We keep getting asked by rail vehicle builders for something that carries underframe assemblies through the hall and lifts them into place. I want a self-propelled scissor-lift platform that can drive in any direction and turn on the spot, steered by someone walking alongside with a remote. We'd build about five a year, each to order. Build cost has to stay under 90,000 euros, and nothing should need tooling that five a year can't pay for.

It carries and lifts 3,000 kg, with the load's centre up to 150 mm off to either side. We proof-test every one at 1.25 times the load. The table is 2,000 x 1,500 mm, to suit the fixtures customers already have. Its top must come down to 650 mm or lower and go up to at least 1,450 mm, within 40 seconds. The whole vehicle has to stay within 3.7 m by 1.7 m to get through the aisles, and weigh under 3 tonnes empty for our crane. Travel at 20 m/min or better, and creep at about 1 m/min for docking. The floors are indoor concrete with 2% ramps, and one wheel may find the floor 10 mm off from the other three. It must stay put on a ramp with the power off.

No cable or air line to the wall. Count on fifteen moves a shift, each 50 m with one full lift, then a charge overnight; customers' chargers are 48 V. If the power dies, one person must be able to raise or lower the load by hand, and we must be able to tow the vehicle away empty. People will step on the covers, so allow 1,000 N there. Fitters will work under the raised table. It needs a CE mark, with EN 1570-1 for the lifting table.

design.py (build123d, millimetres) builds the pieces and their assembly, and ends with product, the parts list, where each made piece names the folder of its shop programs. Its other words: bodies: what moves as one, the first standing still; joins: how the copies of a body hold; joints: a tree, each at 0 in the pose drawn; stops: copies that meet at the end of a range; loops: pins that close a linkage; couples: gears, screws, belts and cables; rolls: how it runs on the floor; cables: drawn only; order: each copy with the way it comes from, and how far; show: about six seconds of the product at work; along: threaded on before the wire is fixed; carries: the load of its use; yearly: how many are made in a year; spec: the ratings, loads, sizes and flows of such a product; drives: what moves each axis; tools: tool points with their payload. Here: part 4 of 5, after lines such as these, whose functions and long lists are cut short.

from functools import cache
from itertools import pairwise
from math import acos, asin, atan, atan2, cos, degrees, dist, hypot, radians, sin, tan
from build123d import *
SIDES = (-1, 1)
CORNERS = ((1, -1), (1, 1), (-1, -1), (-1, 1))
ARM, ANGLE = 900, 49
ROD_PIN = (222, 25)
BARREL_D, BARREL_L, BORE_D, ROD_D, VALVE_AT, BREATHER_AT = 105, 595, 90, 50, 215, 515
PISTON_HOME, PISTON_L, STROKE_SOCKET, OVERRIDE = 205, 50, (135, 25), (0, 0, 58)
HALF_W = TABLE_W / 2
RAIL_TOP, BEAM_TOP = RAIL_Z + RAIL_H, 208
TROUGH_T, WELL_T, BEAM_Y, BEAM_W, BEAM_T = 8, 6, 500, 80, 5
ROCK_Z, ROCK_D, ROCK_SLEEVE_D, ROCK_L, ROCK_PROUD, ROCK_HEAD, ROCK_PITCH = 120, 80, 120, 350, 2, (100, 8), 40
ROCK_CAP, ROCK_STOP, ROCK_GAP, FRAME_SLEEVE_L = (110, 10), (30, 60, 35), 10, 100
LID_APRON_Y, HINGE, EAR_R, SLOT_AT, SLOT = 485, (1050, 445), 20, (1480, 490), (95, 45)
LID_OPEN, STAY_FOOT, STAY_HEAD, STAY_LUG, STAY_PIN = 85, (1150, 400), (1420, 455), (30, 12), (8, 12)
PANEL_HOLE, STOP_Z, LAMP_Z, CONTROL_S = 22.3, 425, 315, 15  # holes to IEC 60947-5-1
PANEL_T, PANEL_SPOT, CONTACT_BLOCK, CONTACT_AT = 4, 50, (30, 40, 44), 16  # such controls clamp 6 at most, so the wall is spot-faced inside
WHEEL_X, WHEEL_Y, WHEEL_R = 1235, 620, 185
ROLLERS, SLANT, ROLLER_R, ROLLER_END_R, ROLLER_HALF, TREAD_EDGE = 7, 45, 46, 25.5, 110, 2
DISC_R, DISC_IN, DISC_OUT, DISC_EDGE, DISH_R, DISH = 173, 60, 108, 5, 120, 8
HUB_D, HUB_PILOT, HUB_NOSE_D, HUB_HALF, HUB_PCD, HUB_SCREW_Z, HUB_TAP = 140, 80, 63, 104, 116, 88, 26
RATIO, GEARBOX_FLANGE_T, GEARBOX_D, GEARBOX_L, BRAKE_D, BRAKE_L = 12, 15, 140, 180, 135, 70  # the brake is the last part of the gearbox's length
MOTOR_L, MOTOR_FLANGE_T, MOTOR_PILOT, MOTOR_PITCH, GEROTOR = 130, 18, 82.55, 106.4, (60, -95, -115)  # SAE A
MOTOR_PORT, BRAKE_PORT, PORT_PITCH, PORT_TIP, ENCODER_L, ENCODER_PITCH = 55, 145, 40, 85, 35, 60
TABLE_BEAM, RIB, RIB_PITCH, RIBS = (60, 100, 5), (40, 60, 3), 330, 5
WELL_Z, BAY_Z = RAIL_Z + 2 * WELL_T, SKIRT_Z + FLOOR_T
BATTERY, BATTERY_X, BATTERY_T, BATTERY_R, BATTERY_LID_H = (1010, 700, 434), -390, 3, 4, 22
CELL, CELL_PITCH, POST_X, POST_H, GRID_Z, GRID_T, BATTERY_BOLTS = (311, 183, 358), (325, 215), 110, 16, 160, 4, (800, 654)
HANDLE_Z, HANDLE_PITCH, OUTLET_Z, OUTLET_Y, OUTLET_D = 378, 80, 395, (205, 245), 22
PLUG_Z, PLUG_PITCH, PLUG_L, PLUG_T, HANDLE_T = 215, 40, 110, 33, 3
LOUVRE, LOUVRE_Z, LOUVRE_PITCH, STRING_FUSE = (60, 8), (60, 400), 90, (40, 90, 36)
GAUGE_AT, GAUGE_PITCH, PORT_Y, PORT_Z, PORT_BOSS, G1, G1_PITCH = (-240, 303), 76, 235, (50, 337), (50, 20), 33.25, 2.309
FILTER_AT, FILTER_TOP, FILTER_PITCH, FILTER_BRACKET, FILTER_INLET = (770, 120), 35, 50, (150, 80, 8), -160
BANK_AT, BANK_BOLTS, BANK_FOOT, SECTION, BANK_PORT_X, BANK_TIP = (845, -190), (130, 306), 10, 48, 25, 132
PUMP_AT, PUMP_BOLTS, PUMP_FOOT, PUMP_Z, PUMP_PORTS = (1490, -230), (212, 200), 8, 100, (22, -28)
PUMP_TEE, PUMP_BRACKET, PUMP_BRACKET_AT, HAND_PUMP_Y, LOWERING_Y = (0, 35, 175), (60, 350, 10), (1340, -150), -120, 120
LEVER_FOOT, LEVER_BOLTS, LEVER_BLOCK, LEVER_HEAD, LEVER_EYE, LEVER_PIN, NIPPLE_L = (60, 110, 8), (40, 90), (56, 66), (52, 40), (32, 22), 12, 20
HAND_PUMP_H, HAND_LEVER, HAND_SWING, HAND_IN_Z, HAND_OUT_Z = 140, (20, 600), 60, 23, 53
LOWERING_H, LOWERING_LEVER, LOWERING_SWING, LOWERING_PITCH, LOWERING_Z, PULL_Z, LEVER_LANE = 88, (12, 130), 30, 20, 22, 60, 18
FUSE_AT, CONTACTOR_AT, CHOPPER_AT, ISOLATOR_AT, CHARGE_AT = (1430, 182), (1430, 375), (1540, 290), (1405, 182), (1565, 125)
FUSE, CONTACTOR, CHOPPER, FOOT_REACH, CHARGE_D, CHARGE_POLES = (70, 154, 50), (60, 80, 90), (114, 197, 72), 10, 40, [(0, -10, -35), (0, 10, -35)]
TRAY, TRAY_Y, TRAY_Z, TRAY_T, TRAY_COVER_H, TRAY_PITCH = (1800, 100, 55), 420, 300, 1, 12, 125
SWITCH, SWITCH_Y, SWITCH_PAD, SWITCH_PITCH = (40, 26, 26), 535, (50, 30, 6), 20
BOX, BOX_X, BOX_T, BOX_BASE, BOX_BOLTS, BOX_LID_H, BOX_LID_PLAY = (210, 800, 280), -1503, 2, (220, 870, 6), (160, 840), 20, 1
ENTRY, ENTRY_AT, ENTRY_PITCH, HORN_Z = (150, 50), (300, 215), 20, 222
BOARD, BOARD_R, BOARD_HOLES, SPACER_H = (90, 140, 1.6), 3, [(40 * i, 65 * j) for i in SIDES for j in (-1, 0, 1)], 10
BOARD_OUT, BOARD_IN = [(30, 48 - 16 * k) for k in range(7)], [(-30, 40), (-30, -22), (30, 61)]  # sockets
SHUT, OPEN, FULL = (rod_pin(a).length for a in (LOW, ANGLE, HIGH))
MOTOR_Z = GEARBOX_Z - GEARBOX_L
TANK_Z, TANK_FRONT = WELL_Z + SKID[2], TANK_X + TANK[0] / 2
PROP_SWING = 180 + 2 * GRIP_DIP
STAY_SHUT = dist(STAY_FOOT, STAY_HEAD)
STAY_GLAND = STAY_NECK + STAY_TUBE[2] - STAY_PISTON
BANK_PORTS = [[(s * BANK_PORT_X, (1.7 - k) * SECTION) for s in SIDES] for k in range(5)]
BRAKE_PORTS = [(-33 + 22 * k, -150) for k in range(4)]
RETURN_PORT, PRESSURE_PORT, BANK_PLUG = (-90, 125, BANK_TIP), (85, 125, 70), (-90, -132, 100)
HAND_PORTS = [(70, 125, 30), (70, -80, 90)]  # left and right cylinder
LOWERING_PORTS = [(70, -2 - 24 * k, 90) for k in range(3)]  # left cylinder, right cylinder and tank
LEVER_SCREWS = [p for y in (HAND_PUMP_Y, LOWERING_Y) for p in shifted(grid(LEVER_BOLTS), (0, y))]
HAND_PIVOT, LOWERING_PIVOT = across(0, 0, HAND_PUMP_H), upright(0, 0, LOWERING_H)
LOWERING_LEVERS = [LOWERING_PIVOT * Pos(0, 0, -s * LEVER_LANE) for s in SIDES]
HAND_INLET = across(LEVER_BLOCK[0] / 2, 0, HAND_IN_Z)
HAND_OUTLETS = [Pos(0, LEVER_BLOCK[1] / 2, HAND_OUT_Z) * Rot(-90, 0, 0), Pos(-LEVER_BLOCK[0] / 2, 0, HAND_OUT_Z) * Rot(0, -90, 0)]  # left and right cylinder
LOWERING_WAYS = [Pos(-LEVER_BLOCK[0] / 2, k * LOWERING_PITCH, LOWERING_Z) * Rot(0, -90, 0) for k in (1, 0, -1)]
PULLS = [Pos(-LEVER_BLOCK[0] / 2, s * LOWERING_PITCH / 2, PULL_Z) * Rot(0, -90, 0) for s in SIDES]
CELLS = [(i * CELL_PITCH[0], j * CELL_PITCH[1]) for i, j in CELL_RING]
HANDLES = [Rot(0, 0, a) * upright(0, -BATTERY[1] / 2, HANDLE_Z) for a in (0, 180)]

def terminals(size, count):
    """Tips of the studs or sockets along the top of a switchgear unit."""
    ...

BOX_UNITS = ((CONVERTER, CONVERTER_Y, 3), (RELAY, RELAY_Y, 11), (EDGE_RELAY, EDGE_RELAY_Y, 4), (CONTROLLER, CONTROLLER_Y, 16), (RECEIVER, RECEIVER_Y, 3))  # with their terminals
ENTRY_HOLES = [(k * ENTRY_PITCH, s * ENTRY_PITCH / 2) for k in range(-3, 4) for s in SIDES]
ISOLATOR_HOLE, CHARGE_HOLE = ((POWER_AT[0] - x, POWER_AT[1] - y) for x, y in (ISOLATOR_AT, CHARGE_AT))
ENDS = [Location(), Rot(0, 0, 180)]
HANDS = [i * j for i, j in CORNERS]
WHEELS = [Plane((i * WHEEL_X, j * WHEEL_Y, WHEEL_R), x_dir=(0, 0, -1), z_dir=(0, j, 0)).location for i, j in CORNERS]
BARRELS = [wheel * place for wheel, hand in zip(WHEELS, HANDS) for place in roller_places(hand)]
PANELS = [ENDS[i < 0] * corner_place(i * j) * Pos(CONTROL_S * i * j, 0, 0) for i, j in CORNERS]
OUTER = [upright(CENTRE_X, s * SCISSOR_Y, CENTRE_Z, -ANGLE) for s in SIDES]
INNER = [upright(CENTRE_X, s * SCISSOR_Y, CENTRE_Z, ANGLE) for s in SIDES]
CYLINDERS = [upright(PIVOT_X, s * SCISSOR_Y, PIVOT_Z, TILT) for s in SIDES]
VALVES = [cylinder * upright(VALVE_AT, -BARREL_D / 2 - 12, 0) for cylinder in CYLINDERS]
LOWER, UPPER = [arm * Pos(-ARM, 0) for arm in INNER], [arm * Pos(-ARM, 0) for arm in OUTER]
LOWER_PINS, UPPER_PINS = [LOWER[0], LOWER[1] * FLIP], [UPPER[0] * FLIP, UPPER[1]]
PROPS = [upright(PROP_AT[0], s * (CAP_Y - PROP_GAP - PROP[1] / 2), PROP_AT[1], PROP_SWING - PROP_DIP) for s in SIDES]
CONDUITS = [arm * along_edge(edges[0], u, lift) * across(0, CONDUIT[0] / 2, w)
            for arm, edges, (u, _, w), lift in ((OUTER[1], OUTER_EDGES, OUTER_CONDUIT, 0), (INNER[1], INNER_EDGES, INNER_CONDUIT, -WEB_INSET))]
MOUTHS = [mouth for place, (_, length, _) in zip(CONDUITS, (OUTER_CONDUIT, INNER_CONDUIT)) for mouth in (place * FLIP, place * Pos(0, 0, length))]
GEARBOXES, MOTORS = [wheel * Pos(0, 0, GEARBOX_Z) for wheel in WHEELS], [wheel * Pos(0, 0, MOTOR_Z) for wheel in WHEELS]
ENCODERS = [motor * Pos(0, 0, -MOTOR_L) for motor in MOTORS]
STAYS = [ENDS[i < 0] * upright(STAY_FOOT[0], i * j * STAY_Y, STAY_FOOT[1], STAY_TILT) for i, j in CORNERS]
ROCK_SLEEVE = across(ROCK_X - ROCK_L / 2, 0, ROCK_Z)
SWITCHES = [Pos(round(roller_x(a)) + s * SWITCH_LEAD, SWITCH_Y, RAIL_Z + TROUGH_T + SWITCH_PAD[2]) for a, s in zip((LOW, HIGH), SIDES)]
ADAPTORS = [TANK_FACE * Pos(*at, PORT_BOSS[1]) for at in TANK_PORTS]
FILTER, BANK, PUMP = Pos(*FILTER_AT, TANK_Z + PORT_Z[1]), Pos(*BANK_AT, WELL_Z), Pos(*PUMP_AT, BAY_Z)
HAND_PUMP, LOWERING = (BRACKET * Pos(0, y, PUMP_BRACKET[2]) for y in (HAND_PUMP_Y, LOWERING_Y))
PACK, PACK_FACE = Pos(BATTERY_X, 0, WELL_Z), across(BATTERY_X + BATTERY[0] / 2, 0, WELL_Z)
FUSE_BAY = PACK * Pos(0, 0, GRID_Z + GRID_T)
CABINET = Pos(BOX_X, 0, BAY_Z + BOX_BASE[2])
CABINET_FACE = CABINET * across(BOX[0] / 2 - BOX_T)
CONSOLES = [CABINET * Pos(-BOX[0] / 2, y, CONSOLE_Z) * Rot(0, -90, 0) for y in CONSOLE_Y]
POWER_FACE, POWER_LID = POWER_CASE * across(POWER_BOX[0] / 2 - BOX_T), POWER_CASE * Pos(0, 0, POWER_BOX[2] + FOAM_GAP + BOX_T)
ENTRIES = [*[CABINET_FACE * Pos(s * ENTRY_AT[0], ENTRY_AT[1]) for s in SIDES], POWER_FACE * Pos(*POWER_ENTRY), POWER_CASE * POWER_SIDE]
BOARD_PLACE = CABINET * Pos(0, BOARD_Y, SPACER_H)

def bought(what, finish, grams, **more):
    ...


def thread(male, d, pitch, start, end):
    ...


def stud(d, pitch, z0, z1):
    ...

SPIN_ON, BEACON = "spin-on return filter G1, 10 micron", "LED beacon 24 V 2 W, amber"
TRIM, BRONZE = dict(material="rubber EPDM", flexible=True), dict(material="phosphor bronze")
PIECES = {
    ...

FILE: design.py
    "Cable clamp": bought("cable clamp 11, polypropylene", "black plastic", 15),
    "Conduit bush": bought("push-in end bush for a 16 conduit, gripping a 10 cable", "black rubber", 1, material="rubber EPDM"),
    "Skirt trim": bought("clip-on edge trim, 570 long", "black rubber", 60, **TRIM),
    "Apron trim": bought("clip-on edge trim, 1260 long", "black rubber", 140, **TRIM),
    "Corner trim": bought("clip-on edge trim, 270 long", "black rubber", 40, **TRIM),
    "Side safety edge": bought("pressure-sensitive safety edge 8k2 with end caps, 1920 long", "#33383a rubber", 700, material="rubber EPDM"),
    "End safety edge": bought("pressure-sensitive safety edge 8k2 with end caps, 1430 long", "#33383a rubber", 530, material="rubber EPDM"),
    "Stop button": bought("emergency stop operator 22 mm, for panels of 1 to 6", "#d8283c plastic", 45, threads=stud(22, 1, -2, -CONTACT_AT)),
    "Contact block": bought("snap-on contact block for a 22 mm operator, two NC contacts", "black plastic", 30),
    "Stop label": bought("emergency stop legend plate 80", "#f2d40c plastic", 6),
    "Lamp base": bought(BEACON, "black plastic", 50, threads=stud(22, 1, -2, -24)),
    "Lamp dome": bought(BEACON, "#ff7a10 plastic", 30),
    "Horn": bought("panel sounder 24 V 3 W", "black plastic", 90, threads=stud(22, 1, 0, -16)),
    "Panel nut": bought("panel nut M22x1", "black plastic", 4, threads=[thread(False, 22, 1, (0, 0, 0), (0, 0, 6))]),
    "Limit switch": bought("inductive proximity sensor 24 V, 15 mm range", "yellow plastic", 60),
    "Gel block": bought("gel battery block 6 V 240 Ah with fold-down lifting handles", "grey plastic", 47000),
    "Battery handle": bought("dished chest handle 130x60", "black plastic", 120),
    "Grommet": bought("grommet 14 for a 22 hole", "black rubber", 4, material="rubber EPDM"),
    "Battery plug": bought("keyed battery connector pair 320 A", "#c0281e plastic", 450),
    "Battery fuse": bought("fuse 400 A, 80 V, in a covered holder", "black plastic", 200),
    "Fuse box": bought("two-pole fused isolator switch 48 V 400 A with extension shaft: pump 250 A, charger 50 A, controls 10 A", "black plastic", 900),
    "Isolator handle": bought("lockable door-coupling handle IP65, M22", "#d8283c plastic", 90, threads=stud(22, 1, 0, -16)),
    "Charging socket": bought("keyed panel charging socket 48 V 80 A with sealing cap and a 24 V 2 A pilot switch that the plug opens, M40", "grey plastic", 250, threads=stud(CHARGE_D, 1.5, 0, -25)),
    "Socket nut": bought("panel nut M40x1.5", "black plastic", 8, threads=[thread(False, CHARGE_D, 1.5, (0, 0, 0), (0, 0, 6))]),
    **{name: bought(f"{what}, IP67, M22", finish, grams, threads=stud(22, 1, 0, -16)) for name, what, finish, grams in (
        ("Antenna", "screw-mount stub antenna 433 MHz", "black plastic", 120), ("Pendant socket", "keyed pendant socket with bridging cap", "zinc steel", 60),
        ("Reset button", "push button 24 V, one NO contact", "blue plastic", 40), ("Key switch", "key switch, one NO contact", "chrome", 70))},
    "Main contactor": bought("DC contactor 48 V 400 A, coil 24 V 12 W", "black plastic", 650),
    "Pump controller": bought("pump motor controller 48 V 400 A", "aluminium", 1700),
    "Converter": bought("DC converter 48 V to 24 V 300 W", "aluminium", 800),
    "Safety relay": bought("two-channel safety relay 24 V for stop buttons, with monitored reset", "yellow plastic", 450),
    "Edge relay": bought("safety relay 24 V for 8k2 edges", "yellow plastic", 250),
    "Controller": bought("mobile controller 24 V, twelve proportional outputs on two separate supplies, four counters, two 4-20 mA inputs", "aluminium", 1200),
    "Radio receiver": bought("radio control receiver 24 V, CAN, with two-channel stop contacts (PL d)", "dark grey plastic", 700),
    "Junction box": bought("junction box IP65", "grey plastic", 90),
    "Entry plate": bought("snap-in cable entry plate, 14 membranes", "black rubber", 60, material="TPE"),
}


# ---------------------------------------------------------------- Bodies, joins and joints
def n(name, *numbers):
    return [f"{name}-{k}" for k in numbers]


def unit(k, name, each=1):
    """The copies of a piece that belong to the k-th of several like units."""
    return n(name, *range(k * each + 1, (k + 1) * each + 1))


def ones(k, *names):
    return [f"{name}-{k + 1}" for name in names]


def join(how, copies, *others):
    return [[a, b, how] for a in copies for b in others]


def at(place, *point):
    return list((place * Pos(*(point or (0, 0, 0)))).position)


def way(place, *direction):
    return list(Vector(at(place, *(direction or (0, 0, 1)))) - place.position)


SIDE_NAMES, END_NAMES = ("right", "left"), ("front", "rear")
WHEEL_NAMES = [f"{END_NAMES[i < 0]} {SIDE_NAMES[j > 0]} wheel" for i, j in CORNERS]
ROLLER_NAMES = [f"{wheel} roller {k + 1}" for wheel in WHEEL_NAMES for k in range(ROLLERS)]
DISCS = [unit(k // 2, "Wheel disc " + "AB"[hand < 0], 2) for k, hand in enumerate(HANDS)]
WALLS = [f"Housing wall {'AB'[hand < 0]}-{k // 2 + 1}" for k, hand in enumerate(HANDS)]
FLOORS = ("Front floor-1", "Rear floor-1")
END_WALLS = ("End wall-1", "Rear wall-1")
TABLE_SIDES = ("Table side right-1", "Table side left-1")
BOX_GEAR = ones(0, "Converter", "Safety relay", "Edge relay", "Controller", "Radio receiver")
CONSOLE_GEAR = ones(0, "Antenna", "Pendant socket", "Reset button", "Key switch")


def corner_copies(k):
    return [WALLS[k], *ones(k, "Inner wall", "Axle plate", "Corner trim", "Lid pivot", "Lid washer", "Lid nut", "Stop label", "Stop button", "Contact block", "Lamp base", "Lamp dome",
                            "Outboard bearing outer", "Inboard bearing outer", "Bearing housing", "Axle shim", "Gearbox case", "Wheel motor case", "Wheel encoder"),
            f"Stay pin-{2 * k + 1}", *unit(k, "Panel nut", 2), *unit(k, "Gearbox screw", 4), *unit(k, "Motor screw", 2), *unit(k, "Encoder screw", 2)]


# A cross screw holds each foot pin in the frame. The table's pivot pins lie free between cap and beam, and count to the table
BODIES = {
    "frame": ["Well floor-1"],
    "rear housing": [*ones(1, "Bulkhead", "Cross web"), *corner_copies(2), *corner_copies(3), *n("Rock bush", 1, 2), *n("Rock stop", 1, 2), *BOX_GEAR, *CONSOLE_GEAR,
                     *ones(0, "Rear floor", "Rear wall", "Rock sleeve", "Box base", "Box wall", "Box front", "Box gasket", "Box lid", "Horn", "Driver board"), *n("Panel nut", *range(10, 15)), *n("Entry plate", 1, 2),
                     *n("Gear screw", 7, 8, 9, 10), *n("Unit screw", *range(3, 13)), *unit(0, "Board spacer", len(BOARD_HOLES)), *unit(0, "Board screw", len(BOARD_HOLES)), *n("Cover screw", 5, 6)],
    "table": [*ones(0, "Deck", "Junction pad", "Junction box"), *TABLE_SIDES, *unit(0, "Table rib", RIBS), *unit(0, "Pivot lug", 4), *n("Unit screw", 1, 2),
              *[c for k in (0, 1) for c in ones(k, "Table end", "Table beam", "Upper track", "Upper guide", "Side carrier", "End carrier", "Side safety edge", "End safety edge")],
              *n("Guide cap", 3, 4), *unit(1, "Guide screw", 4), *unit(0, "Carrier screw", 14), *n("Pivot pin", 3, 4), *n("Pivot cap", 3, 4), *unit(1, "Cap screw", 8)],
}
JOINS = [
    # MAG welds, oil-tight on the tank; their beads are left out
    *join("weld", [*n("Inner rail", 1, 2), "Cross tube-1", "Cross member-1", "Bulkhead-1"], "Well floor-1"),
    *join("weld", ones(0, "Cross tube", "Cross member", "Rear plate", "Bulkhead"), *n("Inner rail", 1, 2)),
    *join("weld", ["Frame sleeve-1"], "Cross tube-1", "Rear plate-1"),
    *join("weld", n("Switch pad", 1, 2), "Trough floor-2"),
    ["Rock pin-1", "Frame sleeve-1", "press"],
    *join("weld", ["Rock sleeve-1"], "Bulkhead-2", "Cross web-2"),
    *join("weld", n("Rock stop", 1, 2), "Bulkhead-2"),
    *join("press", n("Rock bush", 1, 2), "Rock sleeve-1"),
    *join("weld", [*TABLE_SIDES, *n("Table end", 1, 2), *n("Table beam", 1, 2), *unit(0, "Table rib", RIBS), *n("Upper track", 1, 2), *unit(0, "Pivot lug", 4), "Junction pad-1"], "Deck-1"),
    *[joint for k in (0, 1) for joint in join("weld", [TABLE_SIDES[k], *ones(k, "Table beam", "Upper guide")], f"Upper track-{k + 1}")],
    *join("weld", [*TABLE_SIDES, *n("Table beam", 1, 2)], *n("Table end", 1, 2)),
    *join("weld", unit(0, "Table rib", RIBS), *n("Table beam", 1, 2)),
    *join("weld", [*ones(0, "Tank front", "Tank back", "Tank rim"), *n("Tank skid", 1, 2)], "Tank body-1"),
    *join("weld", ["Tank rim-1"], "Tank front-1", "Tank back-1"),
    *join("weld", [*ones(0, "Cover ring", "Filter bracket", "Return duct"), *n("Port boss", 1, 2)], "Tank front-1"),
    *join("weld", ones(0, "Battery front", "Battery back", "Battery grid"), "Battery body-1"),
    *join("weld", n("Battery tab", 1, 2), "Battery back-1"),
    *join("rests", [*unit(0, "Gel block", len(CELLS)), "Battery lid-1"], "Battery body-1"),
    *join("snap", n("Grommet", 1, 2), "Battery front-1"),
    *join("weld", ones(0, "Box wall", "Box front"), "Box base-1"),
    ["Box wall-1", "Box front-1", "weld"], ["Box gasket-1", "Box lid-1", "glue"],
    *join("snap", n("Entry plate", 1, 2), "Box front-1"),
    *join("weld", ones(0, "Power box wall", "Power box face"), "Front floor-1"),
    ["Power box wall-1", "Power box face-1", "weld"], ["Power box gasket-1", "Power box lid-1", "glue"],
    ["Entry plate-3", "Power box face-1", "snap"], ["Entry plate-4", "Power box wall-1", "snap"],
    ["Pump bracket-1", "Cross web-1", "weld"], ["Outer conduit-1", "Outer plate-3", "weld"], ["Inner conduit-1", "Back web-2", "weld"],
    *join("press", n("Conduit bush", 1, 2), "Outer conduit-1"), *join("press", n("Conduit bush", 3, 4), "Inner conduit-1"),
]
ROCK = degrees(atan(ROCK_GAP / HALF_W))
Y_AXIS = [0, 1, 0]


def hinge(name, on, place, axis=Y_AXIS, **more):
    return {"name": name, "type": "hinge", "on": on, "moves": name, "at": at(place), "axis": axis, **more}


# The rear housing follows an uneven floor, so that all four wheels keep their load
JOINTS = [hinge("rear housing", "frame", ROCK_SLEEVE, [1, 0, 0], range=[-ROCK, ROCK], holds_by="load")]
STOPS = [{"joint": "rear housing", "at": -s * ROCK, "between": [stop, "Rear plate-1"]} for s, stop in zip(SIDES, n("Rock stop", 1, 2))]
LOOPS, DRIVES, COUPLES = [], [], []

for k, (end, body) in enumerate(zip(END_NAMES, ("frame", "rear housing"))):
    end_wall, (bulkhead, cross_web, lid) = END_WALLS[k], ones(k, "Bulkhead", "Cross web", "Lid")
    trims, spring = [*unit(k, "Skirt trim", 2), *unit(k, "Apron trim")], ones(2 * k, "Gas spring tube", "Gas spring rod")
    BODIES[f"{end} lid"] = [lid, *trims, *unit(k, "Lid rib", 2), *unit(k, "Stay lug", 2), *n("Stay pin", 4 * k + 2, 4 * k + 4)]
    # Shut, the lid's 75 N m outweigh the gas springs' 50; open, they hold it with 54
    JOINTS.append(hinge(f"{end} lid", body, ENDS[k] * Pos(HINGE[0], 0, HINGE[1]), way(ENDS[k], 0, -1, 0), range=[0, LID_OPEN], holds_by=spring))
    STOPS += [{"joint": f"{end} lid", "at": 0, "between": [lid, f"Corner trim-{2 * k + 1}"]}, {"joint": f"{end} lid", "at": LID_OPEN, "between": spring}]
    for j, side in enumerate(SIDE_NAMES):
        stay, plunger, tube = STAYS[2 * k + j], f"{end} {side} stay rod", f"{end} {side} stay tube"
        BODIES |= {plunger: unit(2 * k + j, "Gas spring rod"), tube: unit(2 * k + j, "Gas spring tube")}
        JOINTS += [hinge(plunger, body, stay), {"name": tube, "type": "slide", "on": plunger, "moves": tube, "at": at(stay, STAY_SHUT - STAY_GLAND, 0, 0), "axis": way(stay, 1, 0, 0)}]
        LOOPS.append({"between": [tube, f"{end} lid"], "at": at(stay, STAY_SHUT, 0, 0), "axis": Y_AXIS})
    JOINS += [*join("weld", WALLS[2 * k:2 * k + 2], bulkhead, end_wall), *join("weld", unit(k, "Inner wall", 2), bulkhead, cross_web, FLOORS[k]),
              *join("weld", [FLOORS[k]], bulkhead, end_wall, cross_web), *join("clamp", trims, lid), *join("weld", unit(k, "Stay lug", 2) + unit(k, "Lid rib", 2), lid)]

# All three levers are worked with the front lid open. At the rated load's 184 bar a stroke of the pump takes 110 J, which is 220 N on its grip with friction
for name, copies, place, swing in (("hand pump lever", ones(0, "Hand pump lever", "Hand pump"), HAND_PUMP * HAND_PIVOT, HAND_SWING),
                                   *[(f"{side} lowering lever", [f"Lowering lever-{k + 1}", "Lowering valve-1"], LOWERING * LOWERING_LEVERS[k], LOWERING_SWING)
                                     for k, side in enumerate(SIDE_NAMES)]):
    BODIES[name] = copies[:1]
    JOINTS.append(hinge(name, "frame", place, way(place), range=[0, swing], holds_by="hand", after={"front lid": LID_OPEN}))
    STOPS += [{"joint": name, "at": end, "between": copies} for end in (0, swing)]

for k, wheel in enumerate(WHEEL_NAMES):
    hub, axle, plate, housing = ones(k, "Hub", "Axle", "Axle plate", "Bearing housing")
    races = ones(k, "Outboard bearing inner", "Inboard bearing inner")
    BODIES[wheel] = [hub, axle, *DISCS[k], *races, *ones(k, "Hub key", "Gearbox output"), *unit(k, "Hub dowel", 2), *unit(k, "Hub screw", 8),
                     *unit(k, "Roller pin", ROLLERS), *unit(k, "Thrust washer", 2 * ROLLERS), *unit(k, "Saddle screw", 2 * ROLLERS)]
    rotor, carrier = f"{wheel} rotor", "frame" if k < 2 else "rear housing"
    BODIES[rotor] = ones(k, "Gearbox input", "Wheel motor shaft", "Encoder hub")
    JOINTS += [hinge(wheel, carrier, WHEELS[k]), hinge(rotor, carrier, MOTORS[k])]
    COUPLES.append({"follows": rotor, "drive": wheel, "ratio": RATIO, "between": ones(k, "Gearbox input", "Gearbox output"), "unit": True})
    # The outer rings are a push fit in H7 bores and the dowels are m6 in H7; shoulders shut both in
    JOINS += [[plate, WALLS[k], "weld"], [f"Corner trim-{k + 1}", WALLS[k], "clamp"], [*ones(k, "Contact block", "Stop button"), "snap"], *join("press", races, axle), *join("press", unit(k, "Hub dowel", 2), hub),
              [f"Outboard bearing outer-{k + 1}", plate, "press"], [f"Inboard bearing outer-{k + 1}", housing, "press"]]
    # 32 cm3 at 100 bar, and at its section's limit of 130 bar, 85% efficient, through 12:1 at 92%. On the 370 wheel, 25 m/min are 258 rpm of the motor, and docking at 1 m/min 10 rpm
    DRIVES.append({"joint": wheel, "by": ones(k, "Wheel motor case", "Wheel motor shaft"), "rated": 470, "peak": 610, "speed": 129, "brake": True})

for k, roller in enumerate(ROLLER_NAMES):
    core, tyre = ones(k, "Roller core", "Roller tyre")
    BODIES[roller] = [core, tyre, *unit(k, "Needle bearing", 2)]
    JOINTS.append(hinge(roller, WHEEL_NAMES[k // ROLLERS], BARRELS[k], way(BARRELS[k])))
    # The bonding agent on the knurl bears 55 kN at 2 MPa; the brake's 840 N m at the wheel push the tread along its core with 6.4
    JOINS += [[tyre, core, "glue"], *join("press", unit(k, "Needle bearing", 2), core)]

for k, side in enumerate(SIDE_NAMES):
    outer, inner, barrel, piston, prop = (f"{side} {part}" for part in ("outer arm", "inner arm", "barrel", "lift", "prop"))
    outer_webs, inner_webs = ones(k, "Head web", "Head floor", "Foot web", "Foot floor"), ones(k, "Back web", "Lower web", "Upper web", "Centre sleeve", "Top sleeve")
    outer_plates, inner_plates, eye_bushes = unit(k, "Outer plate", 2), unit(k, "Inner plate", 2), unit(k, "Eye bush", 2)
    floor, rail, beam = ones(k, "Trough floor", "Outer rail", "Inner rail")
    BODIES |= {
        outer: [*outer_plates, *outer_webs, *unit(k, "Foot boss", 2), *unit(k, "Pivot bush", 2), *unit(k, "Keeper bolt", 2), *ones(k, "Centre pin", "Keeper plate", "Upper pin")],
        inner: [*inner_plates, *inner_webs, *unit(k, "Rod boss", 2), *unit(k + 2, "Pivot bush", 2), *unit(k, "Centre bush", 2), *unit(k, "Set screw", 2),
                *ones(k, "Lower pin", "Rod pin", "Pin shim", "Circlip", "Lock lug", "Clamp lug", "Cable clamp", "Clamp bolt")],
        f"{side} lower roller": [*unit(k, "Lower roller"), *unit(k + 4, "Pivot bush", 2)],
        f"{side} upper roller": [*unit(k, "Upper roller"), *unit(k + 6, "Pivot bush", 2)],
        barrel: [*ones(k, "Cylinder barrel", "Breather", "Holding valve"), eye_bushes[0]],
        piston: [*ones(k, "Cylinder rod"), eye_bushes[1]],
        prop: ones(k, "Prop", "Prop grip"),
    }
    JOINS += [
        *join("weld", [floor, rail], "Rear plate-1", "Bulkhead-1"), *join("weld", [rail, beam, *ones(k, "Track", "Guide", "Rail doubler", "Foot lug")], floor),
        [f"Rail doubler-{k + 1}", rail, "weld"], [f"Roller stop-{k + 1}", "Rear plate-1", "weld"], *join("weld", [*unit(k, "Tray post", 3), *unit(k, "Hose basket")], beam),
        *join("weld", outer_webs, *outer_plates), *join("weld", inner_webs, *inner_plates), *join("weld", ones(k, "Lock lug", "Clamp lug"), inner_webs[0]),
        *[[a, b, "weld"] for a, b in zip(unit(k, "Foot boss", 2) + unit(k, "Rod boss", 2), outer_plates + inner_plates)],
        *[[a, b, "press"] for a, b in zip(unit(k, "Pivot bush", 2), unit(k, "Foot boss", 2))],
        *join("press", unit(k + 2, "Pivot bush", 2), *unit(k, "Top sleeve")), *join("press", unit(k, "Centre bush", 2), *unit(k, "Centre sleeve")),
        *join("press", unit(k + 4, "Pivot bush", 2), *unit(k, "Lower roller")), *join("press", unit(k + 6, "Pivot bush", 2), *unit(k, "Upper roller")),
        *[[a, b, "press"] for a, b in zip(eye_bushes, ones(k, "Cylinder barrel", "Cylinder rod"))],
        [f"Lower pin-{k + 1}", inner_plates[k], "press"], [f"Upper pin-{k + 1}", outer_plates[1 - k], "press"], [*ones(k, "Circlip", "Rod pin"), "snap"],
        [f"Prop stud-{k + 1}", rail, "weld"], [*ones(k, "Prop clip", "Prop stud"), "snap"], [*ones(k, "Prop grip", "Prop"), "press"],
        # A safety edge's rubber foot sits in the T-slot of its carrier
        [*ones(k, "Side safety edge", "Side carrier"), "press"], [*ones(k, "End safety edge", "End carrier"), "press"],
    ]
    JOINTS += [
        hinge(outer, "frame", CYLINDERS[k]), hinge(inner, outer, INNER[k]), hinge(barrel, "frame", CYLINDERS[k]),
        {"name": piston, "type": "slide", "on": barrel, "moves": piston, "at": at(CYLINDERS[k], BARREL_L, 0, 0), "axis": way(CYLINDERS[k], 1, 0, 0), "range": [SHUT - OPEN, FULL - OPEN]},
        hinge(f"{side} lower roller", inner, LOWER[k]), hinge(f"{side} upper roller", outer, UPPER[k]),
        hinge(prop, "frame", PROPS[k], range=[0, PROP_SWING], holds_by="hand"),
    ]
    STOPS += [{"joint": piston, "at": end - OPEN, "between": ones(k, "Cylinder rod", "Cylinder barrel")} for end in (SHUT, FULL)]
    STOPS += [{"joint": prop, "at": end, "between": ones(k, "Prop grip", "Guide cap")} for end in (0, PROP_SWING)]
    LOOPS += [{"between": [piston, inner], "at": at(INNER[k], *ROD_PIN, 0), "axis": Y_AXIS},
              {"type": "slot", "between": ["frame", inner], "at": at(LOWER[k]), "axis": Y_AXIS, "along": [1, 0, 0]},
              {"type": "slot", "between": ["table", outer], "at": at(UPPER[k]), "axis": Y_AXIS, "along": [1, 0, 0]}]
    # 90 bore at 225 bar, and at the relief valve's 250 bar. At the bottom the rated load asks 184 bar with friction, 228 if it stands 200 off centre, and the test load of 1.25 times 217;
    # at the top it asks 87. The holding valve is its brake. It only pushes: the table comes down by its weight
    DRIVES.append({"joint": piston, "by": ones(k, "Cylinder barrel", "Cylinder rod"), "rated": 143000, "peak": 159000, "speed": 10, "brake": True})

BODIES["left outer arm"] += ["Outer conduit-1", *n("Conduit bush", 1, 2)]
BODIES["left inner arm"] += ["Inner conduit-1", *n("Conduit bush", 3, 4)]
JOINTS.append(hinge("table", "right inner arm", INNER[0] * Pos(ARM, 0)))
LOOPS.append({"between": ["left inner arm", "table"], "at": at(INNER[1], ARM, 0, 0), "axis": Y_AXIS})

# ---------------------------------------------------------------- Order of assembly
ABOVE, BELOW, FRONT, BEHIND, LEFT, RIGHT = [0, 0, 1], [0, 0, -1], [1, 0, 0], [-1, 0, 0], [0, 1, 0], [0, -1, 0]
OUTWARD = (RIGHT, LEFT)


def put(copies, direction=None, travel=0):
    step = {"put": [copies] if isinstance(copies, str) else list(copies)}
    return {**step, "from": direction, "travel": travel} if direction else step


def each(copies, direction, travel):
    return [put(copy, direction, travel) for copy in copies]


def pair(copies, place, travel):
    """Two copies that come from either end of a place's Z."""
    return [put(copy, way(place, 0, 0, s), travel) for copy, s in zip(copies, (1, -1))]


def group(name, steps, direction=None, travel=0):
    return [{"group": name, "steps": steps}, put("@" + name, direction, travel)]


def housing_steps(k):
    out = way(ENDS[k], 1, 0, 0)
    return [put(FLOORS[k]), put(f"Cross web-{k + 1}", ABOVE, 50), *[put(f"Inner wall-{2 * k + j + 1}", OUTWARD[j], 50) for j in (0, 1)],
            put(f"Bulkhead-{k + 1}", way(ENDS[k], -1, 0, 0), 50), put(END_WALLS[k], out, 50),
            *[step for j in (0, 1) for step in (put(WALLS[2 * k + j], OUTWARD[j], 400), put(f"Axle plate-{2 * k + j + 1}", OUTWARD[j], 50))]]

def wheel_steps(k):
    place, inward = WHEELS[k], way(WHEELS[k], 0, 0, -1)
    steps = [put(f"Hub-{k + 1}"), *pair(unit(k, "Hub dowel", 2), place, 80), *pair(DISCS[k], place, 60),
             put(unit(2 * k, "Hub screw", 4), way(place), 70), put(unit(2 * k + 1, "Hub screw", 4), inward, 70)]
    for j in range(k * ROLLERS, (k + 1) * ROLLERS):
        radial = way(BARRELS[j], 1, 0, 0)
        roller = [put(f"Roller core-{j + 1}"), put(f"Roller tyre-{j + 1}", way(BARRELS[j]), 240), *pair(unit(j, "Needle bearing", 2), BARRELS[j], 40),
                  put(f"Roller pin-{j + 1}", way(BARRELS[j]), 260), *pair(unit(j, "Thrust washer", 2), BARRELS[j], 30)]
        steps += [*group(ROLLER_NAMES[j], roller, radial, 100), put(unit(j, "Saddle screw", 2), radial, 45)]
    return [
        put(ones(k, "Outboard bearing outer", "Outboard bearing inner"), inward, 60),
        {"group": WHEEL_NAMES[k], "steps": steps}, {"put": ["@" + WHEEL_NAMES[k]], "path": [way(place, 0, 0, HUB_HALF - DISC_OUT - 2), [0, 0, 500]]},
        *group(f"axle {k + 1}", [put(f"Axle-{k + 1}"), put(f"Hub key-{k + 1}", way(place, 1, 0, 0), 20)], inward, 290),
        *group(f"bearing {k + 1}", [put(f"Bearing housing-{k + 1}"), put(f"Axle shim-{k + 1}", way(place), 30), put(ones(k, "Inboard bearing outer", "Inboard bearing inner"), way(place), 45)], inward, 60),
    ]


def drive_steps(k):
    inward = way(WHEELS[k], 0, 0, -1)
    return [put(ones(k, "Gearbox case", "Gearbox output", "Gearbox input"), inward, 80), put(unit(k, "Gearbox screw", 4), inward, 230)]


def motor_steps(k):
    inward = way(WHEELS[k], 0, 0, -1)
    motor = [put(ones(k, "Wheel motor case", "Wheel motor shaft")), put(ones(k, "Wheel encoder", "Encoder hub"), inward, 25), put(unit(k, "Encoder screw", 2), inward, 20)]
    return [*group(f"motor {k + 1}", motor, inward, 65), put(unit(k, "Motor screw", 2), inward, 45)]


def conduit_steps(tube, k):
    return [put(tube, way(CONDUITS[k], 1, 0, 0), 30), *[put(f"Conduit bush-{j + 1}", way(MOUTHS[j]), 20) for j in (2 * k, 2 * k + 1)]]


def scissor_steps(k):
    outer, inner, side = OUTER[k], INNER[k], SIDE_NAMES[k]
    inner_arm = [
        put(f"Inner plate-{2 * k + 2}"), put(f"Rod boss-{2 * k + 2}", RIGHT, 30),
        *group(f"{side} inner cheek", [put(f"Inner plate-{2 * k + 1}"), put(f"Rod boss-{2 * k + 1}", LEFT, 30)], RIGHT, 50),
        put(f"Back web-{k + 1}", way(inner, 0, 1, 0), 60), put(ones(k, "Lower web", "Upper web"), way(inner, 0, -1, 0), 40),
        put(ones(k, "Centre sleeve", "Top sleeve"), RIGHT, 180), put(ones(k, "Lock lug", "Clamp lug"), way(inner, 0, 1, 0), 30),
        *pair(unit(k, "Centre bush", 2), inner, 60), *pair(unit(k + 2, "Pivot bush", 2), inner, 60), *each(ones(k, "Cable clamp", "Clamp bolt"), RIGHT, 35),
    ]
    outer_conduit = []
    if side == "left":
        inner_arm += conduit_steps("Inner conduit-1", 1)
        outer_conduit = conduit_steps("Outer conduit-1", 0)
    cylinder = [put(ones(k, "Cylinder barrel", "Cylinder rod")), put(unit(k, "Eye bush", 2), RIGHT, 80), put(ones(k, "Breather", "Holding valve"), way(VALVES[k]), 20)]
    return [
        put(f"Outer plate-{2 * k + 2}"), put(f"Foot boss-{2 * k + 2}", LEFT, 70), put(ones(k, "Head web", "Foot web"), RIGHT, 30),
        put(f"Outer plate-{2 * k + 1}", RIGHT, 30), put(f"Foot boss-{2 * k + 1}", RIGHT, 70), put(ones(k, "Head floor", "Foot floor"), way(outer, 0, -1, 0), 60),
        *outer_conduit, *pair(unit(k, "Pivot bush", 2), outer, 60),
        *group(f"{side} upper roller", [put(f"Upper roller-{k + 1}"), *pair(unit(k + 6, "Pivot bush", 2), outer, 60)], way(outer, -1, 0, 0), 120),
        put(f"Upper pin-{k + 1}", way(UPPER_PINS[k]), 205),
        *group(f"{side} inner arm", inner_arm, way(inner, 1, 0, 0), 1150),
        put(f"Centre pin-{k + 1}", RIGHT, 225), put(f"Keeper plate-{k + 1}", way(outer, 0, -1, 0), 20), put(unit(k, "Keeper bolt", 2), RIGHT, 30),
        *group(f"{side} lower roller", [put(f"Lower roller-{k + 1}"), *pair(unit(k + 4, "Pivot bush", 2), inner, 60)], way(inner, -1, 0, 0), 120),
        put(f"Lower pin-{k + 1}", way(LOWER_PINS[k]), 150),
        {"group": f"{side} cylinder", "steps": cylinder}, {"put": [f"@{side} cylinder"], "path": [way(CYLINDERS[k], 0, -120, 0), way(inner, 120, -300, 0)]},
        *pair(ones(k, "Rod pin", "Pin shim"), inner, 160), put(f"Circlip-{k + 1}", LEFT, 20), put(unit(k, "Set screw", 2), way(inner, 0, -1, 0), 110),
    ]


def pivot_steps(k):
    return [*each(ones(k, "Pivot pin"), OUTWARD[k % 2], 260), put(f"Pivot cap-{k + 1}", OUTWARD[k % 2], 20), put(unit(k, "Cap screw", 4), OUTWARD[k % 2], 25)]


def panel_steps(k):
    out, back = way(PANELS[k]), way(PANELS[k], 0, 0, -1)
    return [*each(ones(k, "Stop label", "Stop button"), out, 70), put(ones(k, "Lamp base", "Lamp dome"), out, 45), put(unit(k, "Panel nut", 2), back, 60),
            put(f"Contact block-{k + 1}", back, 15), put(f"Corner trim-{k + 1}", ABOVE, 20)]


def lid_steps(k):
    lid = [put(f"Lid-{k + 1}"), put(unit(k, "Lid rib", 2), BELOW, 150), put(unit(k, "Stay lug", 2), BELOW, 30), put(unit(k, "Skirt trim", 2), way(ENDS[k], 1, 0, -1), 30), put(unit(k, "Apron trim"), BELOW, 160)]
    before, after = [], []
    for j in (2 * k, 2 * k + 1):
        i, s = CORNERS[j]
        before += [put(ones(j, "Gas spring rod", "Gas spring tube"), ABOVE, 100), put(f"Stay pin-{2 * j + 1}", OUTWARD[s > 0], 30)]
        after += [*each(ones(j, "Lid washer", "Lid pivot"), OUTWARD[s > 0], 30), {"put": [f"Stay pin-{2 * j + 2}"], "path": [[0, -25 * s, 0], [60 * i, 0, 0], [0, 0, 100]]},
                  {"put": unit(j, "Lid nut"), "path": [[0, -20 * s, 0], [0, 0, -20], [350 * i, -90 * s, 0], [80 * i, -130 * s, 0], [0, 0, 120]]}]
    return [*before, *group(f"{END_NAMES[k]} lid", lid, ABOVE, 170), *after]


TANK_STEPS = [
    put("Tank body-1"), put("Tank front-1", FRONT, 20), put("Return duct-1", ABOVE, 200), put("Tank back-1", BEHIND, 20), put("Tank rim-1", ABOVE, 20), put(n("Tank skid", 1, 2), BELOW, 20),
    put([*ones(0, "Cover ring", "Filter bracket"), *n("Port boss", 1, 2)], FRONT, 30),
    *each(ones(0, "Cover gasket", "Cleaning cover", "Level gauge"), FRONT, 30), put(unit(0, "Cover bolt", 6) + n("Gauge bolt", 1, 2), FRONT, 30),
    put(ones(0, "Suction strainer", "Return adaptor"), FRONT, 210), *each(ones(0, "Tank gasket", "Tank lid"), ABOVE, 20), put([*unit(0, "Tank bolt", 10), "Filler cap-1"], ABOVE, 25),
    put(ones(0, "Filter head", "Filter can"), FRONT, 120), put(n("Foot bolt", 1, 2), ABOVE, 25),
]
BATTERY_STEPS = [
    put("Battery body-1"), put("Battery grid-1", ABOVE, 290), put("Battery front-1", FRONT, 20), put("Battery back-1", BEHIND, 20), put(n("Battery tab", 1, 2), BEHIND, 20),
    *[step for k in (0, 1) for step in (put(f"Battery handle-{k + 1}", OUTWARD[k], 20), put(unit(k, "Handle screw", 2), OUTWARD[k], 25))],
    put([*n("Grommet", 1, 2), "Battery plug-1"], FRONT, 20), put(n("Plug screw", 1, 2), FRONT, 50),
    *[{"put": unit(k, "Battery nut", 2), "path": [way(side, 0, 0, -40), [0, 0, 300]]} for k, side in enumerate((*HANDLES, PACK_FACE))],
    put("Battery fuse-1", ABOVE, 290), put(n("Fuse screw", 1, 2), ABOVE, 20),
]
BOX_STEPS = [
    put("Box base-1"), *each(ones(0, "Box wall", "Box front"), ABOVE, 290),
    put(unit(0, "Board spacer", len(BOARD_HOLES)), ABOVE, 20), put("Driver board-1", ABOVE, 290), put(unit(0, "Board screw", len(BOARD_HOLES)), ABOVE, 20), put(BOX_GEAR, ABOVE, 290),
    put(n("Unit screw", *range(3, 13)), ABOVE, 20), put([*n("Entry plate", 1, 2), "Horn-1"], FRONT, 30), put("Panel nut-10", BEHIND, 30),
]
CLOSING_STEPS = [
    put(CONSOLE_GEAR, BEHIND, 50), put(n("Panel nut", 11, 12, 13, 14), FRONT, 30),
    *group("box lid", [put("Box lid-1"), put("Box gasket-1", BELOW, 30)], ABOVE, 30), put("Cover screw-5", RIGHT, 20), put("Cover screw-6", LEFT, 20),
    put("Entry plate-3", BEHIND, 15), put("Entry plate-4", RIGHT, 15),
    *group("power box lid", [put("Power box lid-1"), put("Power box gasket-1", BELOW, 30), put(ones(0, "Isolator handle", "Charging socket"), ABOVE, 40),
                             put(["Panel nut-9", "Socket nut-1"], BELOW, 40)], ABOVE, 50),
    put("Cover screw-7", LEFT, 20), put("Cover screw-8", RIGHT, 20),
]
TABLE_STEPS = [
    put("Deck-1"), put([*n("Upper track", 1, 2), *unit(0, "Pivot lug", 4), "Junction pad-1"], BELOW, 30), put(n("Upper guide", 1, 2), BELOW, 30), put(n("Table beam", 1, 2), BELOW, 110),
    put(unit(0, "Table rib", RIBS), BELOW, 110), put(n("Table end", 1, 2), BELOW, 120), put(TABLE_SIDES, BELOW, 130), put("Junction box-1", BELOW, 120), put(n("Unit screw", 1, 2), BELOW, 20),
    put(n("Side carrier", 1, 2) + n("End carrier", 1, 2), BELOW, 20), put(unit(0, "Carrier screw", 14), BELOW, 25),
    put(n("Side safety edge", 1, 2) + n("End safety edge", 1, 2), BELOW, 30),
]
ORDER = [
    put("Well floor-1"), *[put(f"Inner rail-{k + 1}", OUTWARD[k], 50) for k in (0, 1)], put(ones(0, "Cross tube", "Cross member"), ABOVE, 200),
    put("Rear plate-1", BEHIND, 30), put("Frame sleeve-1", BEHIND, 110), *[put(f"Trough floor-{k + 1}", OUTWARD[k], 260) for k in (0, 1)],
    put([*n("Track", 1, 2), *n("Foot lug", 1, 2), *n("Rail doubler", 1, 2), *n("Guide", 1, 2), *n("Switch pad", 1, 2)], ABOVE, 200), put(n("Roller stop", 1, 2), ABOVE, 150),
    *[step for k in (0, 1) for step in group(f"{SIDE_NAMES[k]} rail", [put(f"Outer rail-{k + 1}"), put(f"Prop stud-{k + 1}", OUTWARD[1 - k], 20)], OUTWARD[k], 30)],
    put(n("Hose basket", 1, 2), ABOVE, 30), put(unit(0, "Tray post", 6), ABOVE, 100),
    *group("front housing", [*housing_steps(0), *each(ones(0, "Power box wall", "Power box face", "Pump bracket"), ABOVE, 460)], FRONT, 50), put("Rock pin-1", FRONT, 470),
    *group("rear housing", [*housing_steps(1), put("Rock sleeve-1", FRONT, 360), put(n("Rock stop", 1, 2), FRONT, 30), *pair(n("Rock bush", 1, 2), ROCK_SLEEVE, 60)], BEHIND, 380),
    put("Rock cap-1", BEHIND, 30), put(n("Rock screw", 1, 2), BEHIND, 40),
    *[step for steps in (wheel_steps, drive_steps, motor_steps) for k in range(4) for step in steps(k)],
    put("Valve bank-1", ABOVE, 450), put(unit(1, "Floor bolt", 4), ABOVE, 480), *group("tank", TANK_STEPS, ABOVE, 480), put(ones(0, "Pump motor", "Gear pump"), ABOVE, 480),
    *group("battery box", BATTERY_STEPS, ABOVE, 480), put([*n("Foot bolt", 3, 4, 5, 6), *unit(0, "Floor bolt", 4), *unit(0, "Battery bolt", 4)], ABOVE, 480),
    put(unit(0, "Gel block", len(CELLS)), ABOVE, 450), put("Battery lid-1", ABOVE, 30),
    put(ones(0, "Fuse box", "Main contactor", "Pump controller"), ABOVE, 480), *group("control box", BOX_STEPS, ABOVE, 480), put(unit(0, "Gear screw", 10), ABOVE, 20), *CLOSING_STEPS,
    put(["Lowering valve-1", *n("Lowering lever", 1, 2)], ABOVE, 270), put(ones(0, "Hand pump", "Hand pump lever"), ABOVE, 270), put(unit(0, "Bracket screw", len(LEVER_SCREWS)), ABOVE, 25),
    put(n("Limit switch", 1, 2), ABOVE, 200), put(unit(0, "Switch screw", 4), ABOVE, 45),
    put(n("Cable tray", 1, 2), ABOVE, 200), put(unit(0, "Tray screw", 6), ABOVE, 20), put(n("Tray cover", 1, 2), ABOVE, 150), *[put(unit(k, "Cover screw", 2), OUTWARD[k], 20) for k in (0, 1)],
    *[step for k in (0, 1) for step in (*group(f"{SIDE_NAMES[k]} prop", [put(f"Prop-{k + 1}"), put(f"Prop grip-{k + 1}", OUTWARD[1 - k], 20)], OUTWARD[1 - k], 20),
                                        put(f"Prop clip-{k + 1}", OUTWARD[1 - k], 10))],
    *[step for k in (0, 1) for step in (*group(f"{SIDE_NAMES[k]} scissors", scissor_steps(k), ABOVE, 450), *pivot_steps(k), put(f"Cross screw-{k + 1}", ABOVE, 100))],
    *[{"put": copies, "path": [*slide, [0, 0, 130], [0, 100 * s, 0]]} for k, s in enumerate(SIDES) for copies, slide in ((unit(k, "Guide cap"), [[400, 0, 0]]), (unit(k, "Guide screw", 2), []))],
    *group("table", TABLE_STEPS, ABOVE, 200), *pivot_steps(2), *pivot_steps(3), put(n("Guide cap", 3, 4), BELOW, 60), put(unit(1, "Guide screw", 4), BELOW, 60),
    *[step for k in range(4) for step in panel_steps(k)], *lid_steps(0), *lid_steps(1),
]

# ---------------------------------------------------------------- Hoses and cables, mostly
# 48 V rail, isolated from the frame: eight gel blocks, 240 Ah, with a 400 A fuse in the middle of the string, through the plug (320 A) into the sealed power box: the isolator with
#   the pump's 250 A fuse, the main contactor and the pump controller, then to the pump motor (50 mm2). The charging socket (50 A, 16 mm2) lies ahead of the isolator's contacts.
#   Its pilot switch lies in series with the contactor's coil: with the charger's plug in, the pump can't run and the brakes stay shut.
#   The motor gives 29 N m at 205 A, which drive both stages up to 120 bar: 35 l/min, of which four wheels at full speed take 33. The small stage alone asks 13 N m at 250 bar.
# 24 V rail: the converter, 12 A, from the fuse box (10 A), switched on by the key. It feeds both relays, the driver board, the controller, and through the controller receiver and pendant.
# Stop: the four buttons and the two-channel stop contacts of receiver and pendant go to the safety relay. It cuts the contactor's coil and every valve, so the pump stops,
#   the brakes close and the holding valves shut, until the reset button is pressed. Beacons and horn stay live.
# Safety edges: the edge relay, behind the safety relay. It cuts only the holding valves and the controller's supply for lowering, travel and brake release; the table can still be raised.
# Wheel motors: one compensated valve section each (hoses A and B), whose flow no other wheel's load moves, set by the controller through the valve harness.
# Brakes: one line each from the bank's release valve, which is on that harness too.
# Cylinders: one spool and one hose each. The controller trims the spools by the two stroke transducers, and stops the lift if they differ by 2; both sides close on their ends at the bottom.
#   Their holding valves (0.8 A each), the four beacons and the horn: driver board, one cable each.
# Wheel encoders, stroke transducers and both limit switches: controller inputs, one cable each.
# Without power, three levers under the front lid, outside the table's outline, work the table. The hand pump raises it: each of its two plungers feeds one cylinder, so that both rise alike.
#   Each lowering lever opens one holding valve by its pull cable, and lets that cylinder run to the tank through its own regulator of 1.5 l/min: down in 74 s. Let go, it shuts both.
# For towing, the brakes' release screws are turned in and each motor's bypass valve is opened, which joins its ports A and B.
# Hoses are compact types, SAE 100R17 DN8 to the motors and 100R19 DN6 to the cylinders, which may bend to 55; a bend that begins at a port is a swept elbow fitting
REAR, BLACK, PIPE = "rear housing", "black rubber", "zinc steel"
MOTOR_HOSE, LIFT_HOSE, HOSE_BEND, PULL_BEND, POWER_D = 15, 13, 55, 45, 13


def run(body, radius, *corners):
    """A way on one body: straight between the corners, which are rounded."""
    points = [Vector(*c) for c in corners]
    ways = [(b - a).normalized() for a, b in pairwise(points)]
    spots = [(points[0], ways[0])]
    for corner, (a, b) in zip(points[1:], pairwise(ways)):
        reach = radius * tan(radians(a.get_angle(b)) / 2)
        spots += [(corner - a * reach, a), (corner + b * reach, b)]
    spots.append((points[-1], ways[-1]))
    return [[body, list(p), list(w)] for k, (p, w) in enumerate(spots) if k == 0 or (p - spots[k - 1][0]).length > 0.5]


def lead(d, *runs, finish=BLACK, bend=0):
    """Runs of (body, corners...), bent to more than three diameters; from one run to the next the lead hangs free."""
    radius = max(bend, 3.3 * d)
    return {"d": d, "finish": finish, "through": [spot for body, *corners in runs for spot in (run(body, radius, *corners) if len(corners[0]) == 3 and len(corners) > 1 else [[body, *corners[0]]])]}


def raised(point, z):
    return (point[0], point[1], z)


def tip(place, size, count, k):
    return at(place, *terminals(size, count)[k])


def bank_port(k, j):
    return at(BANK, *BANK_PORTS[k][j], BANK_TIP)


def motor_port(k, j):
    return at(MOTORS[k], -PORT_TIP, HANDS[k] * (1 - 2 * j) * PORT_PITCH / 2, -MOTOR_PORT)


HOSE_Z, CABLE_Z, OVER_Z, TRAY_END = RAIL_TOP + 20, TRAY_Z + 14, 410, TRAY[0] / 2 + 5
HOSES = []
for k, (i, s) in enumerate(CORNERS):
    section = (3, 1, 4, 0)[k]
    for j in (0, 1):
        start, port, high, lane = bank_port(section, j), motor_port(k, j), 330 + 22 * j, s * (TRAY_Y - 23 + 46 * j)
        if i > 0:
            HOSES.append(lead(MOTOR_HOSE, ("frame", start, raised(start, 262 + 20 * j), (1080, s * (270 - 20 * j), high), raised(port, high), port), bend=HOSE_BEND))
        else:
            round_to = [(735, lane, HOSE_Z)] if s < 0 else [(850 + 35 * j, 20, HOSE_Z), (850 + 35 * j, lane, HOSE_Z)]
            HOSES.append(lead(MOTOR_HOSE, ("frame", start, raised(start, HOSE_Z + 20 * j * (s < 0)), *round_to, (-TRAY_END, lane, HOSE_Z)),
                              (REAR, (-1130, port[1] + s * 15, high), raised(port, high), port), bend=HOSE_BEND))
    start, port = at(BANK, *BRAKE_PORTS[3 - k], BANK_TIP), at(GEARBOXES[k], -PORT_TIP, 0, -BRAKE_PORT)
    if i > 0:
        HOSES.append(lead(8, ("frame", start, raised(start, 250), (1000, s * 340, 255), (1120, port[1], 305), raised(port, 305), port)))
    else:
        round_to = [(740, s * TRAY_Y, HOSE_Z)] if s < 0 else [(935, -290, 210), (935, 330, 210), (935, 380, 255), (880, s * TRAY_Y, 255), (700, s * TRAY_Y, HOSE_Z)]
        HOSES.append(lead(8, ("frame", start, raised(start, HOSE_Z if s < 0 else 210), *round_to, (-TRAY_END, s * TRAY_Y, HOSE_Z)), (REAR, (-1130, port[1], 305), raised(port, 305), port)))

for k, s in enumerate(SIDES):
    start, valve = bank_port(2, k), VALVES[k]
    way_over = [(790, -280, 350), (705, -310, 370), (695, -350, 420)] if s < 0 else [(900, -120, 320), (900, 290, 320), (705, 310, 370), (695, 350, 420)]
    HOSES.append(lead(LIFT_HOSE, ("frame", start, raised(start, 320 if s > 0 else 340), *way_over),
                      (f"{SIDE_NAMES[k]} barrel", at(valve, 115, 62 * s - 8, 45), at(valve, 115, -8, 25), at(valve, 53, -8, 25)), bend=HOSE_BEND))

SUCTION, PRESSURE = (at(PUMP, -78, y - PUMP_AT[1], ROCK_Z - BAY_Z) for y in PUMP_PORTS)
HAND_OUT, RIGHT_OUT, HAND_IN = (at(HAND_PUMP * port, 0, 0, NIPPLE_L) for port in (*HAND_OUTLETS, HAND_INLET))
BANK_IN, RIGHT_IN = (at(BANK, *port) for port in HAND_PORTS)
PUMP_IN = at(PUMP, PUMP_TEE[0], PUMP_TEE[1] - PUMP_AT[1], PUMP_TEE[2])
HOSES += [
    lead(28, ("frame", at(ADAPTORS[0], 0, 0, 33), (770, PORT_Y, TANK_Z + PORT_Z[0]), (960, *SUCTION[1:]), SUCTION)),
    lead(18, ("frame", PRESSURE, (1010, *PRESSURE[1:]), (955, *at(BANK, *PRESSURE_PORT)[1:]), at(BANK, *PRESSURE_PORT)), finish=PIPE),
    lead(22, ("frame", (at(BANK, *RETURN_PORT), ABOVE)), ("frame", (at(FILTER, 0, FILTER_INLET, -66), ABOVE)), finish=PIPE),
    lead(10, ("frame", PUMP_IN, raised(PUMP_IN, HAND_IN[2]), (1423, PUMP_IN[1], HAND_IN[2]), (1423, *HAND_IN[1:]), HAND_IN), finish=PIPE),
    lead(10, ("frame", HAND_OUT, (HAND_OUT[0], -140, HAND_OUT[2]), (950, -140, HAND_OUT[2]), (950, -140, BANK_IN[2]), (950, *BANK_IN[1:]), BANK_IN), finish=PIPE),
    lead(10, ("frame", RIGHT_OUT, (950, *RIGHT_OUT[1:]), (950, *RIGHT_IN[1:]), RIGHT_IN), finish=PIPE),
]
for k, (port, valve) in enumerate(zip(LOWERING_PORTS, LOWERING_WAYS)):
    start, end, x = at(BANK, *port), at(LOWERING * valve, 0, 0, NIPPLE_L), 976 + 13 * k
    HOSES.append(lead(8, ("frame", start, (x, *start[1:]), (x, start[1], end[2]), (x, *end[1:]), end), finish=PIPE))

PULL_CABLES = []
for k, s in enumerate(SIDES):
    start, clear = at(LOWERING * PULLS[k], 0, 0, NIPPLE_L), OVERRIDE[2] + PULL_BEND
    PULL_CABLES.append(lead(5, ("frame", start, (1080, *start[1:]), (980, start[1] + 20 * s, 425), (980, 310 * s, 425), (850, 310 * s, 425), (850, 390 * s, 425)),
                            (f"{SIDE_NAMES[k]} barrel", at(VALVES[k], 0, PULL_BEND * s, clear), at(VALVES[k], *raised(OVERRIDE, clear)), at(VALVES[k], *OVERRIDE)), bend=PULL_BEND))

FUSES, MAIN, PUMP_CONTROL = ([tip(Pos(*place, BAY_Z), size, count, k) for k in range(count)] for place, size, count in ((FUSE_AT, FUSE, 7), (CONTACTOR_AT, CONTACTOR, 3), (CHOPPER_AT, CHOPPER, 5)))
CHARGER = [at(POWER_LID * Pos(*CHARGE_HOLE), *pole) for pole in CHARGE_POLES[::-1]]
INLETS, OUTLETS = ([at(plate, *hole, 0) for hole in ENTRY_HOLES] for plate in ENTRIES[2:])
POLES = [[at(PACK, x + way_x * s * POST_X, y, BATTERY_T + CELL[2]) for s in SIDES] for (x, y), way_x in zip(CELLS, (-1, -1, -1, -1, -1, 1, 1, 1))]


def arch(body, d, a, b, z, finish=BLACK):
    return lead(d, (body, a, raised(a, z), raised(b, z), b), finish=finish)


STRING = [*POLES[:4], [tip(FUSE_BAY, STRING_FUSE, 2, k) for k in (1, 0)], *POLES[4:]]
POWER = [arch("frame", POWER_D, a[1], b[0], POLES[0][0][2] + 45) for a, b in pairwise(STRING)]
for j, (pole, y, finish) in enumerate(zip((POLES[0][0], POLES[-1][1]), OUTLET_Y, ("red rubber", BLACK))):
    z, (top, bottom) = WELL_Z + OUTLET_Z, (at(PACK_FACE, y, PLUG_Z + s * PLUG_L / 2, PLUG_T / 2) for s in (1, -1))
    lane, inlet, outlet, stud_top = 312 + 20 * j, INLETS[12 - 2 * j], OUTLETS[(2, 8)[j]], at(PUMP, (1 - 2 * j) * 25, -60, PUMP_Z + 110)
    POWER += [
        lead(POWER_D, ("frame", pole, raised(pole, z + 11), (pole[0] - 10 * j, y, z), (top[0] + 32, y, z), (top[0] + 32, y, z - 60), raised(top, top[2] + 16), top), finish=finish),
        lead(POWER_D, ("frame", bottom, raised(bottom, 158), (190 - 12 * j, lane, 158), (880 + 12 * j, lane, 158), (1000 + 12 * j, *inlet[1:]), (inlet[0] + 10, *inlet[1:]),
                       raised(FUSES[j], inlet[2]), FUSES[j]), finish=finish),
        lead(POWER_D, ("frame", PUMP_CONTROL[j], raised(PUMP_CONTROL[j], outlet[2]), (outlet[0], 130, outlet[2]), (outlet[0], -150, outlet[2]), (stud_top[0], -215, 290), raised(stud_top, 290), stud_top),
             finish=finish),
        arch("frame", 9, FUSES[2 + j], CHARGER[j], 135, finish),
    ]
POWER += [arch("frame", POWER_D, *ends, finish) for *ends, finish in ((FUSES[5], MAIN[0], 185, "red rubber"), (MAIN[1], PUMP_CONTROL[3], 185, "red rubber"), (FUSES[4], PUMP_CONTROL[2], 162, BLACK))]

CONVERTS, RELAYS, EDGE_RELAYS, INPUTS, RADIO = ([tip(CABINET * Pos(0, y), size, count, k) for k in range(count)] for size, y, count in BOX_UNITS)
OUTPUTS, BOARD_FEED = ([at(BOARD_PLACE, *p, BOARD[2]) for p in row] for row in (BOARD_OUT, BOARD_IN))
SIGNALS = [arch(REAR, 6, a, b, z) for a, b, z in (
    (CONVERTS[0], RELAYS[8], 175), (CONVERTS[0], INPUTS[10], 190), (CONVERTS[0], BOARD_FEED[0], 200), (RELAYS[7], INPUTS[11], 165), (RELAYS[0], EDGE_RELAYS[0], 165),
    (EDGE_RELAYS[2], BOARD_FEED[2], 175), (EDGE_RELAYS[3], INPUTS[12], 182), (INPUTS[0], BOARD_FEED[1], 130), (RADIO[1], INPUTS[1], 150), (RADIO[2], RELAYS[6], 210))]
SIGNALS += [lead(5, (REAR, start, raised(start, 200), at(place, 0, 0, -75), at(place, 0, 0, -25)))
            for start, place in ((OUTPUTS[6], CABINET_FACE * Pos(0, HORN_Z, BOX_T)), (RADIO[0], CONSOLES[0]), (INPUTS[15], CONSOLES[1]), (RELAYS[9], CONSOLES[1]),
                                 (RELAYS[10], CONSOLES[2]), (CONVERTS[2], CONSOLES[3]))]


def from_box(terminal, side, hole, *onward):
    """From a terminal in the control box through one membrane of an entry plate, and up over the drives."""
    x, y, z = at(ENTRIES[side > 0], *ENTRY_HOLES[hole], 0)
    return (REAR, terminal, raised(terminal, z), (x - 42, y, z), (x + 55, y, z), (x + 75, y, OVER_Z + 12 * (hole % 2)), *onward)


def along_tray(terminal, side, hole, lane):
    y = side * (TRAY_Y + 10.5 * (lane - 4))
    return from_box(terminal, side, hole, (-1100, y, OVER_Z)), ("frame", (-TRAY_END, y, CABLE_Z), (TRAY_END + 45, y, CABLE_Z))


def to_front(d, terminal, side, hole, lane, onward, *more, finish=BLACK):
    rear, tray = along_tray(terminal, side, hole, lane)
    return lead(d, rear, (*tray, *onward), *more, finish=finish)


for k, (i, s) in enumerate(CORNERS):
    eye_y = s * (WHEEL_Y + MOTOR_Z - MOTOR_L - ENCODER_L - 30)
    to_encoder = [(i * WHEEL_X, eye_y, 300), (i * WHEEL_X, eye_y, WHEEL_R), at(ENCODERS[k], 0, 0, -ENCODER_L)]
    to_stop, to_lamp = ([at(PANELS[k], 0, z, -back - 45), at(PANELS[k], 0, z, -back)] for z, back in ((STOP_Z, CONTACT_AT + CONTACT_BLOCK[2]), (LAMP_Z, 35)))
    if i > 0:
        SIGNALS += [to_front(6, INPUTS[2 + k], s, 4, 3, [(1120, eye_y, 385), *to_encoder]),
                    to_front(7, RELAYS[1 + k], s, 6, 7, [(1100, s * 460, 425), (1380, s * 460, 425), *to_stop]),
                    to_front(6, OUTPUTS[2 + k], s, 8, 6, [(1100, s * 445, 395), (1380, s * 445, 395), *to_lamp])]
    else:
        inner, outer = (0, 13)[::s]
        SIGNALS += [lead(6, from_box(INPUTS[2 + k], s, inner, (-1270, eye_y, OVER_Z), *to_encoder)),
                    lead(7, from_box(RELAYS[1 + k], s, outer, (-1350, s * 470, STOP_Z), *to_stop)),
                    lead(6, from_box(OUTPUTS[2 + k], s, outer - s, (-1380, s * 450, 385), *to_lamp))]

for k, s in enumerate(SIDES):
    valve = VALVES[k]
    SIGNALS.append(to_front(6, OUTPUTS[k], s, 5, 5, [(965, s * 430, 385), (790, s * 335, 405), (715, s * 335, 405), (705, s * 370, 425)],
                            (f"{SIDE_NAMES[k]} barrel", at(valve, 100, 55 + 45 * s, 45), at(valve, 100, 55, 25), at(valve, 49, 55, 25))))
    stroke = STROKE_SOCKET[0] - VALVE_AT, 0, STROKE_SOCKET[1] - 12
    SIGNALS.append(to_front(6, INPUTS[13 + k], s, 3, 4, [(975, s * 420, 385), (905, s * 460, 385), (905, s * 505, 360)],
                            (f"{SIDE_NAMES[k]} barrel", at(valve, stroke[0], 40 * s, stroke[2] + 45), at(valve, *raised(stroke, stroke[2] + 30)), at(valve, *stroke))))
    x, y, z = at(SWITCHES[k], 0, -SWITCH[1] / 2, SWITCH[2] / 2)
    lane, top = BEAM_Y - 16 + 7 * k, BEAM_TOP + 4
    rear = from_box(INPUTS[6 + k], 1, 1 + k, (-1150, 440 + 7 * k, OVER_Z), (-1100, 440 + 7 * k, 370))
    SIGNALS.append(lead(4.5, rear, ("frame", (-975, lane, top + 20), (x - 60, lane, top), (x - 25, BEAM_Y + 5, top), (x, BEAM_Y + 5, top - 25), (x, BEAM_Y + 5, z), (x, y, z))))


def into_power_box(hole, terminal):
    x, y, z = INLETS[hole]
    return [(1280, y, 385), (x - 55, y, z), (x + 30, y, z), raised(terminal, z), terminal]


PLUG_IN = at(BANK, *BANK_PLUG)
SIGNALS += [
    to_front(10, INPUTS[8], -1, 7, 0, [(965, -310, 350), (PLUG_IN[0], -310, 350), raised(PLUG_IN, 260), PLUG_IN]),
    to_front(10, CONVERTS[1], 1, 7, 0, [(1100, 350, 385), *into_power_box(4, FUSES[6])]),
    to_front(6, RELAYS[5], 1, 9, 1, [(1100, 385, 385), *into_power_box(1, MAIN[2])]),
    to_front(7, INPUTS[9], 1, 10, 2, [(1100, 400, 400), *into_power_box(3, PUMP_CONTROL[4])]),
]
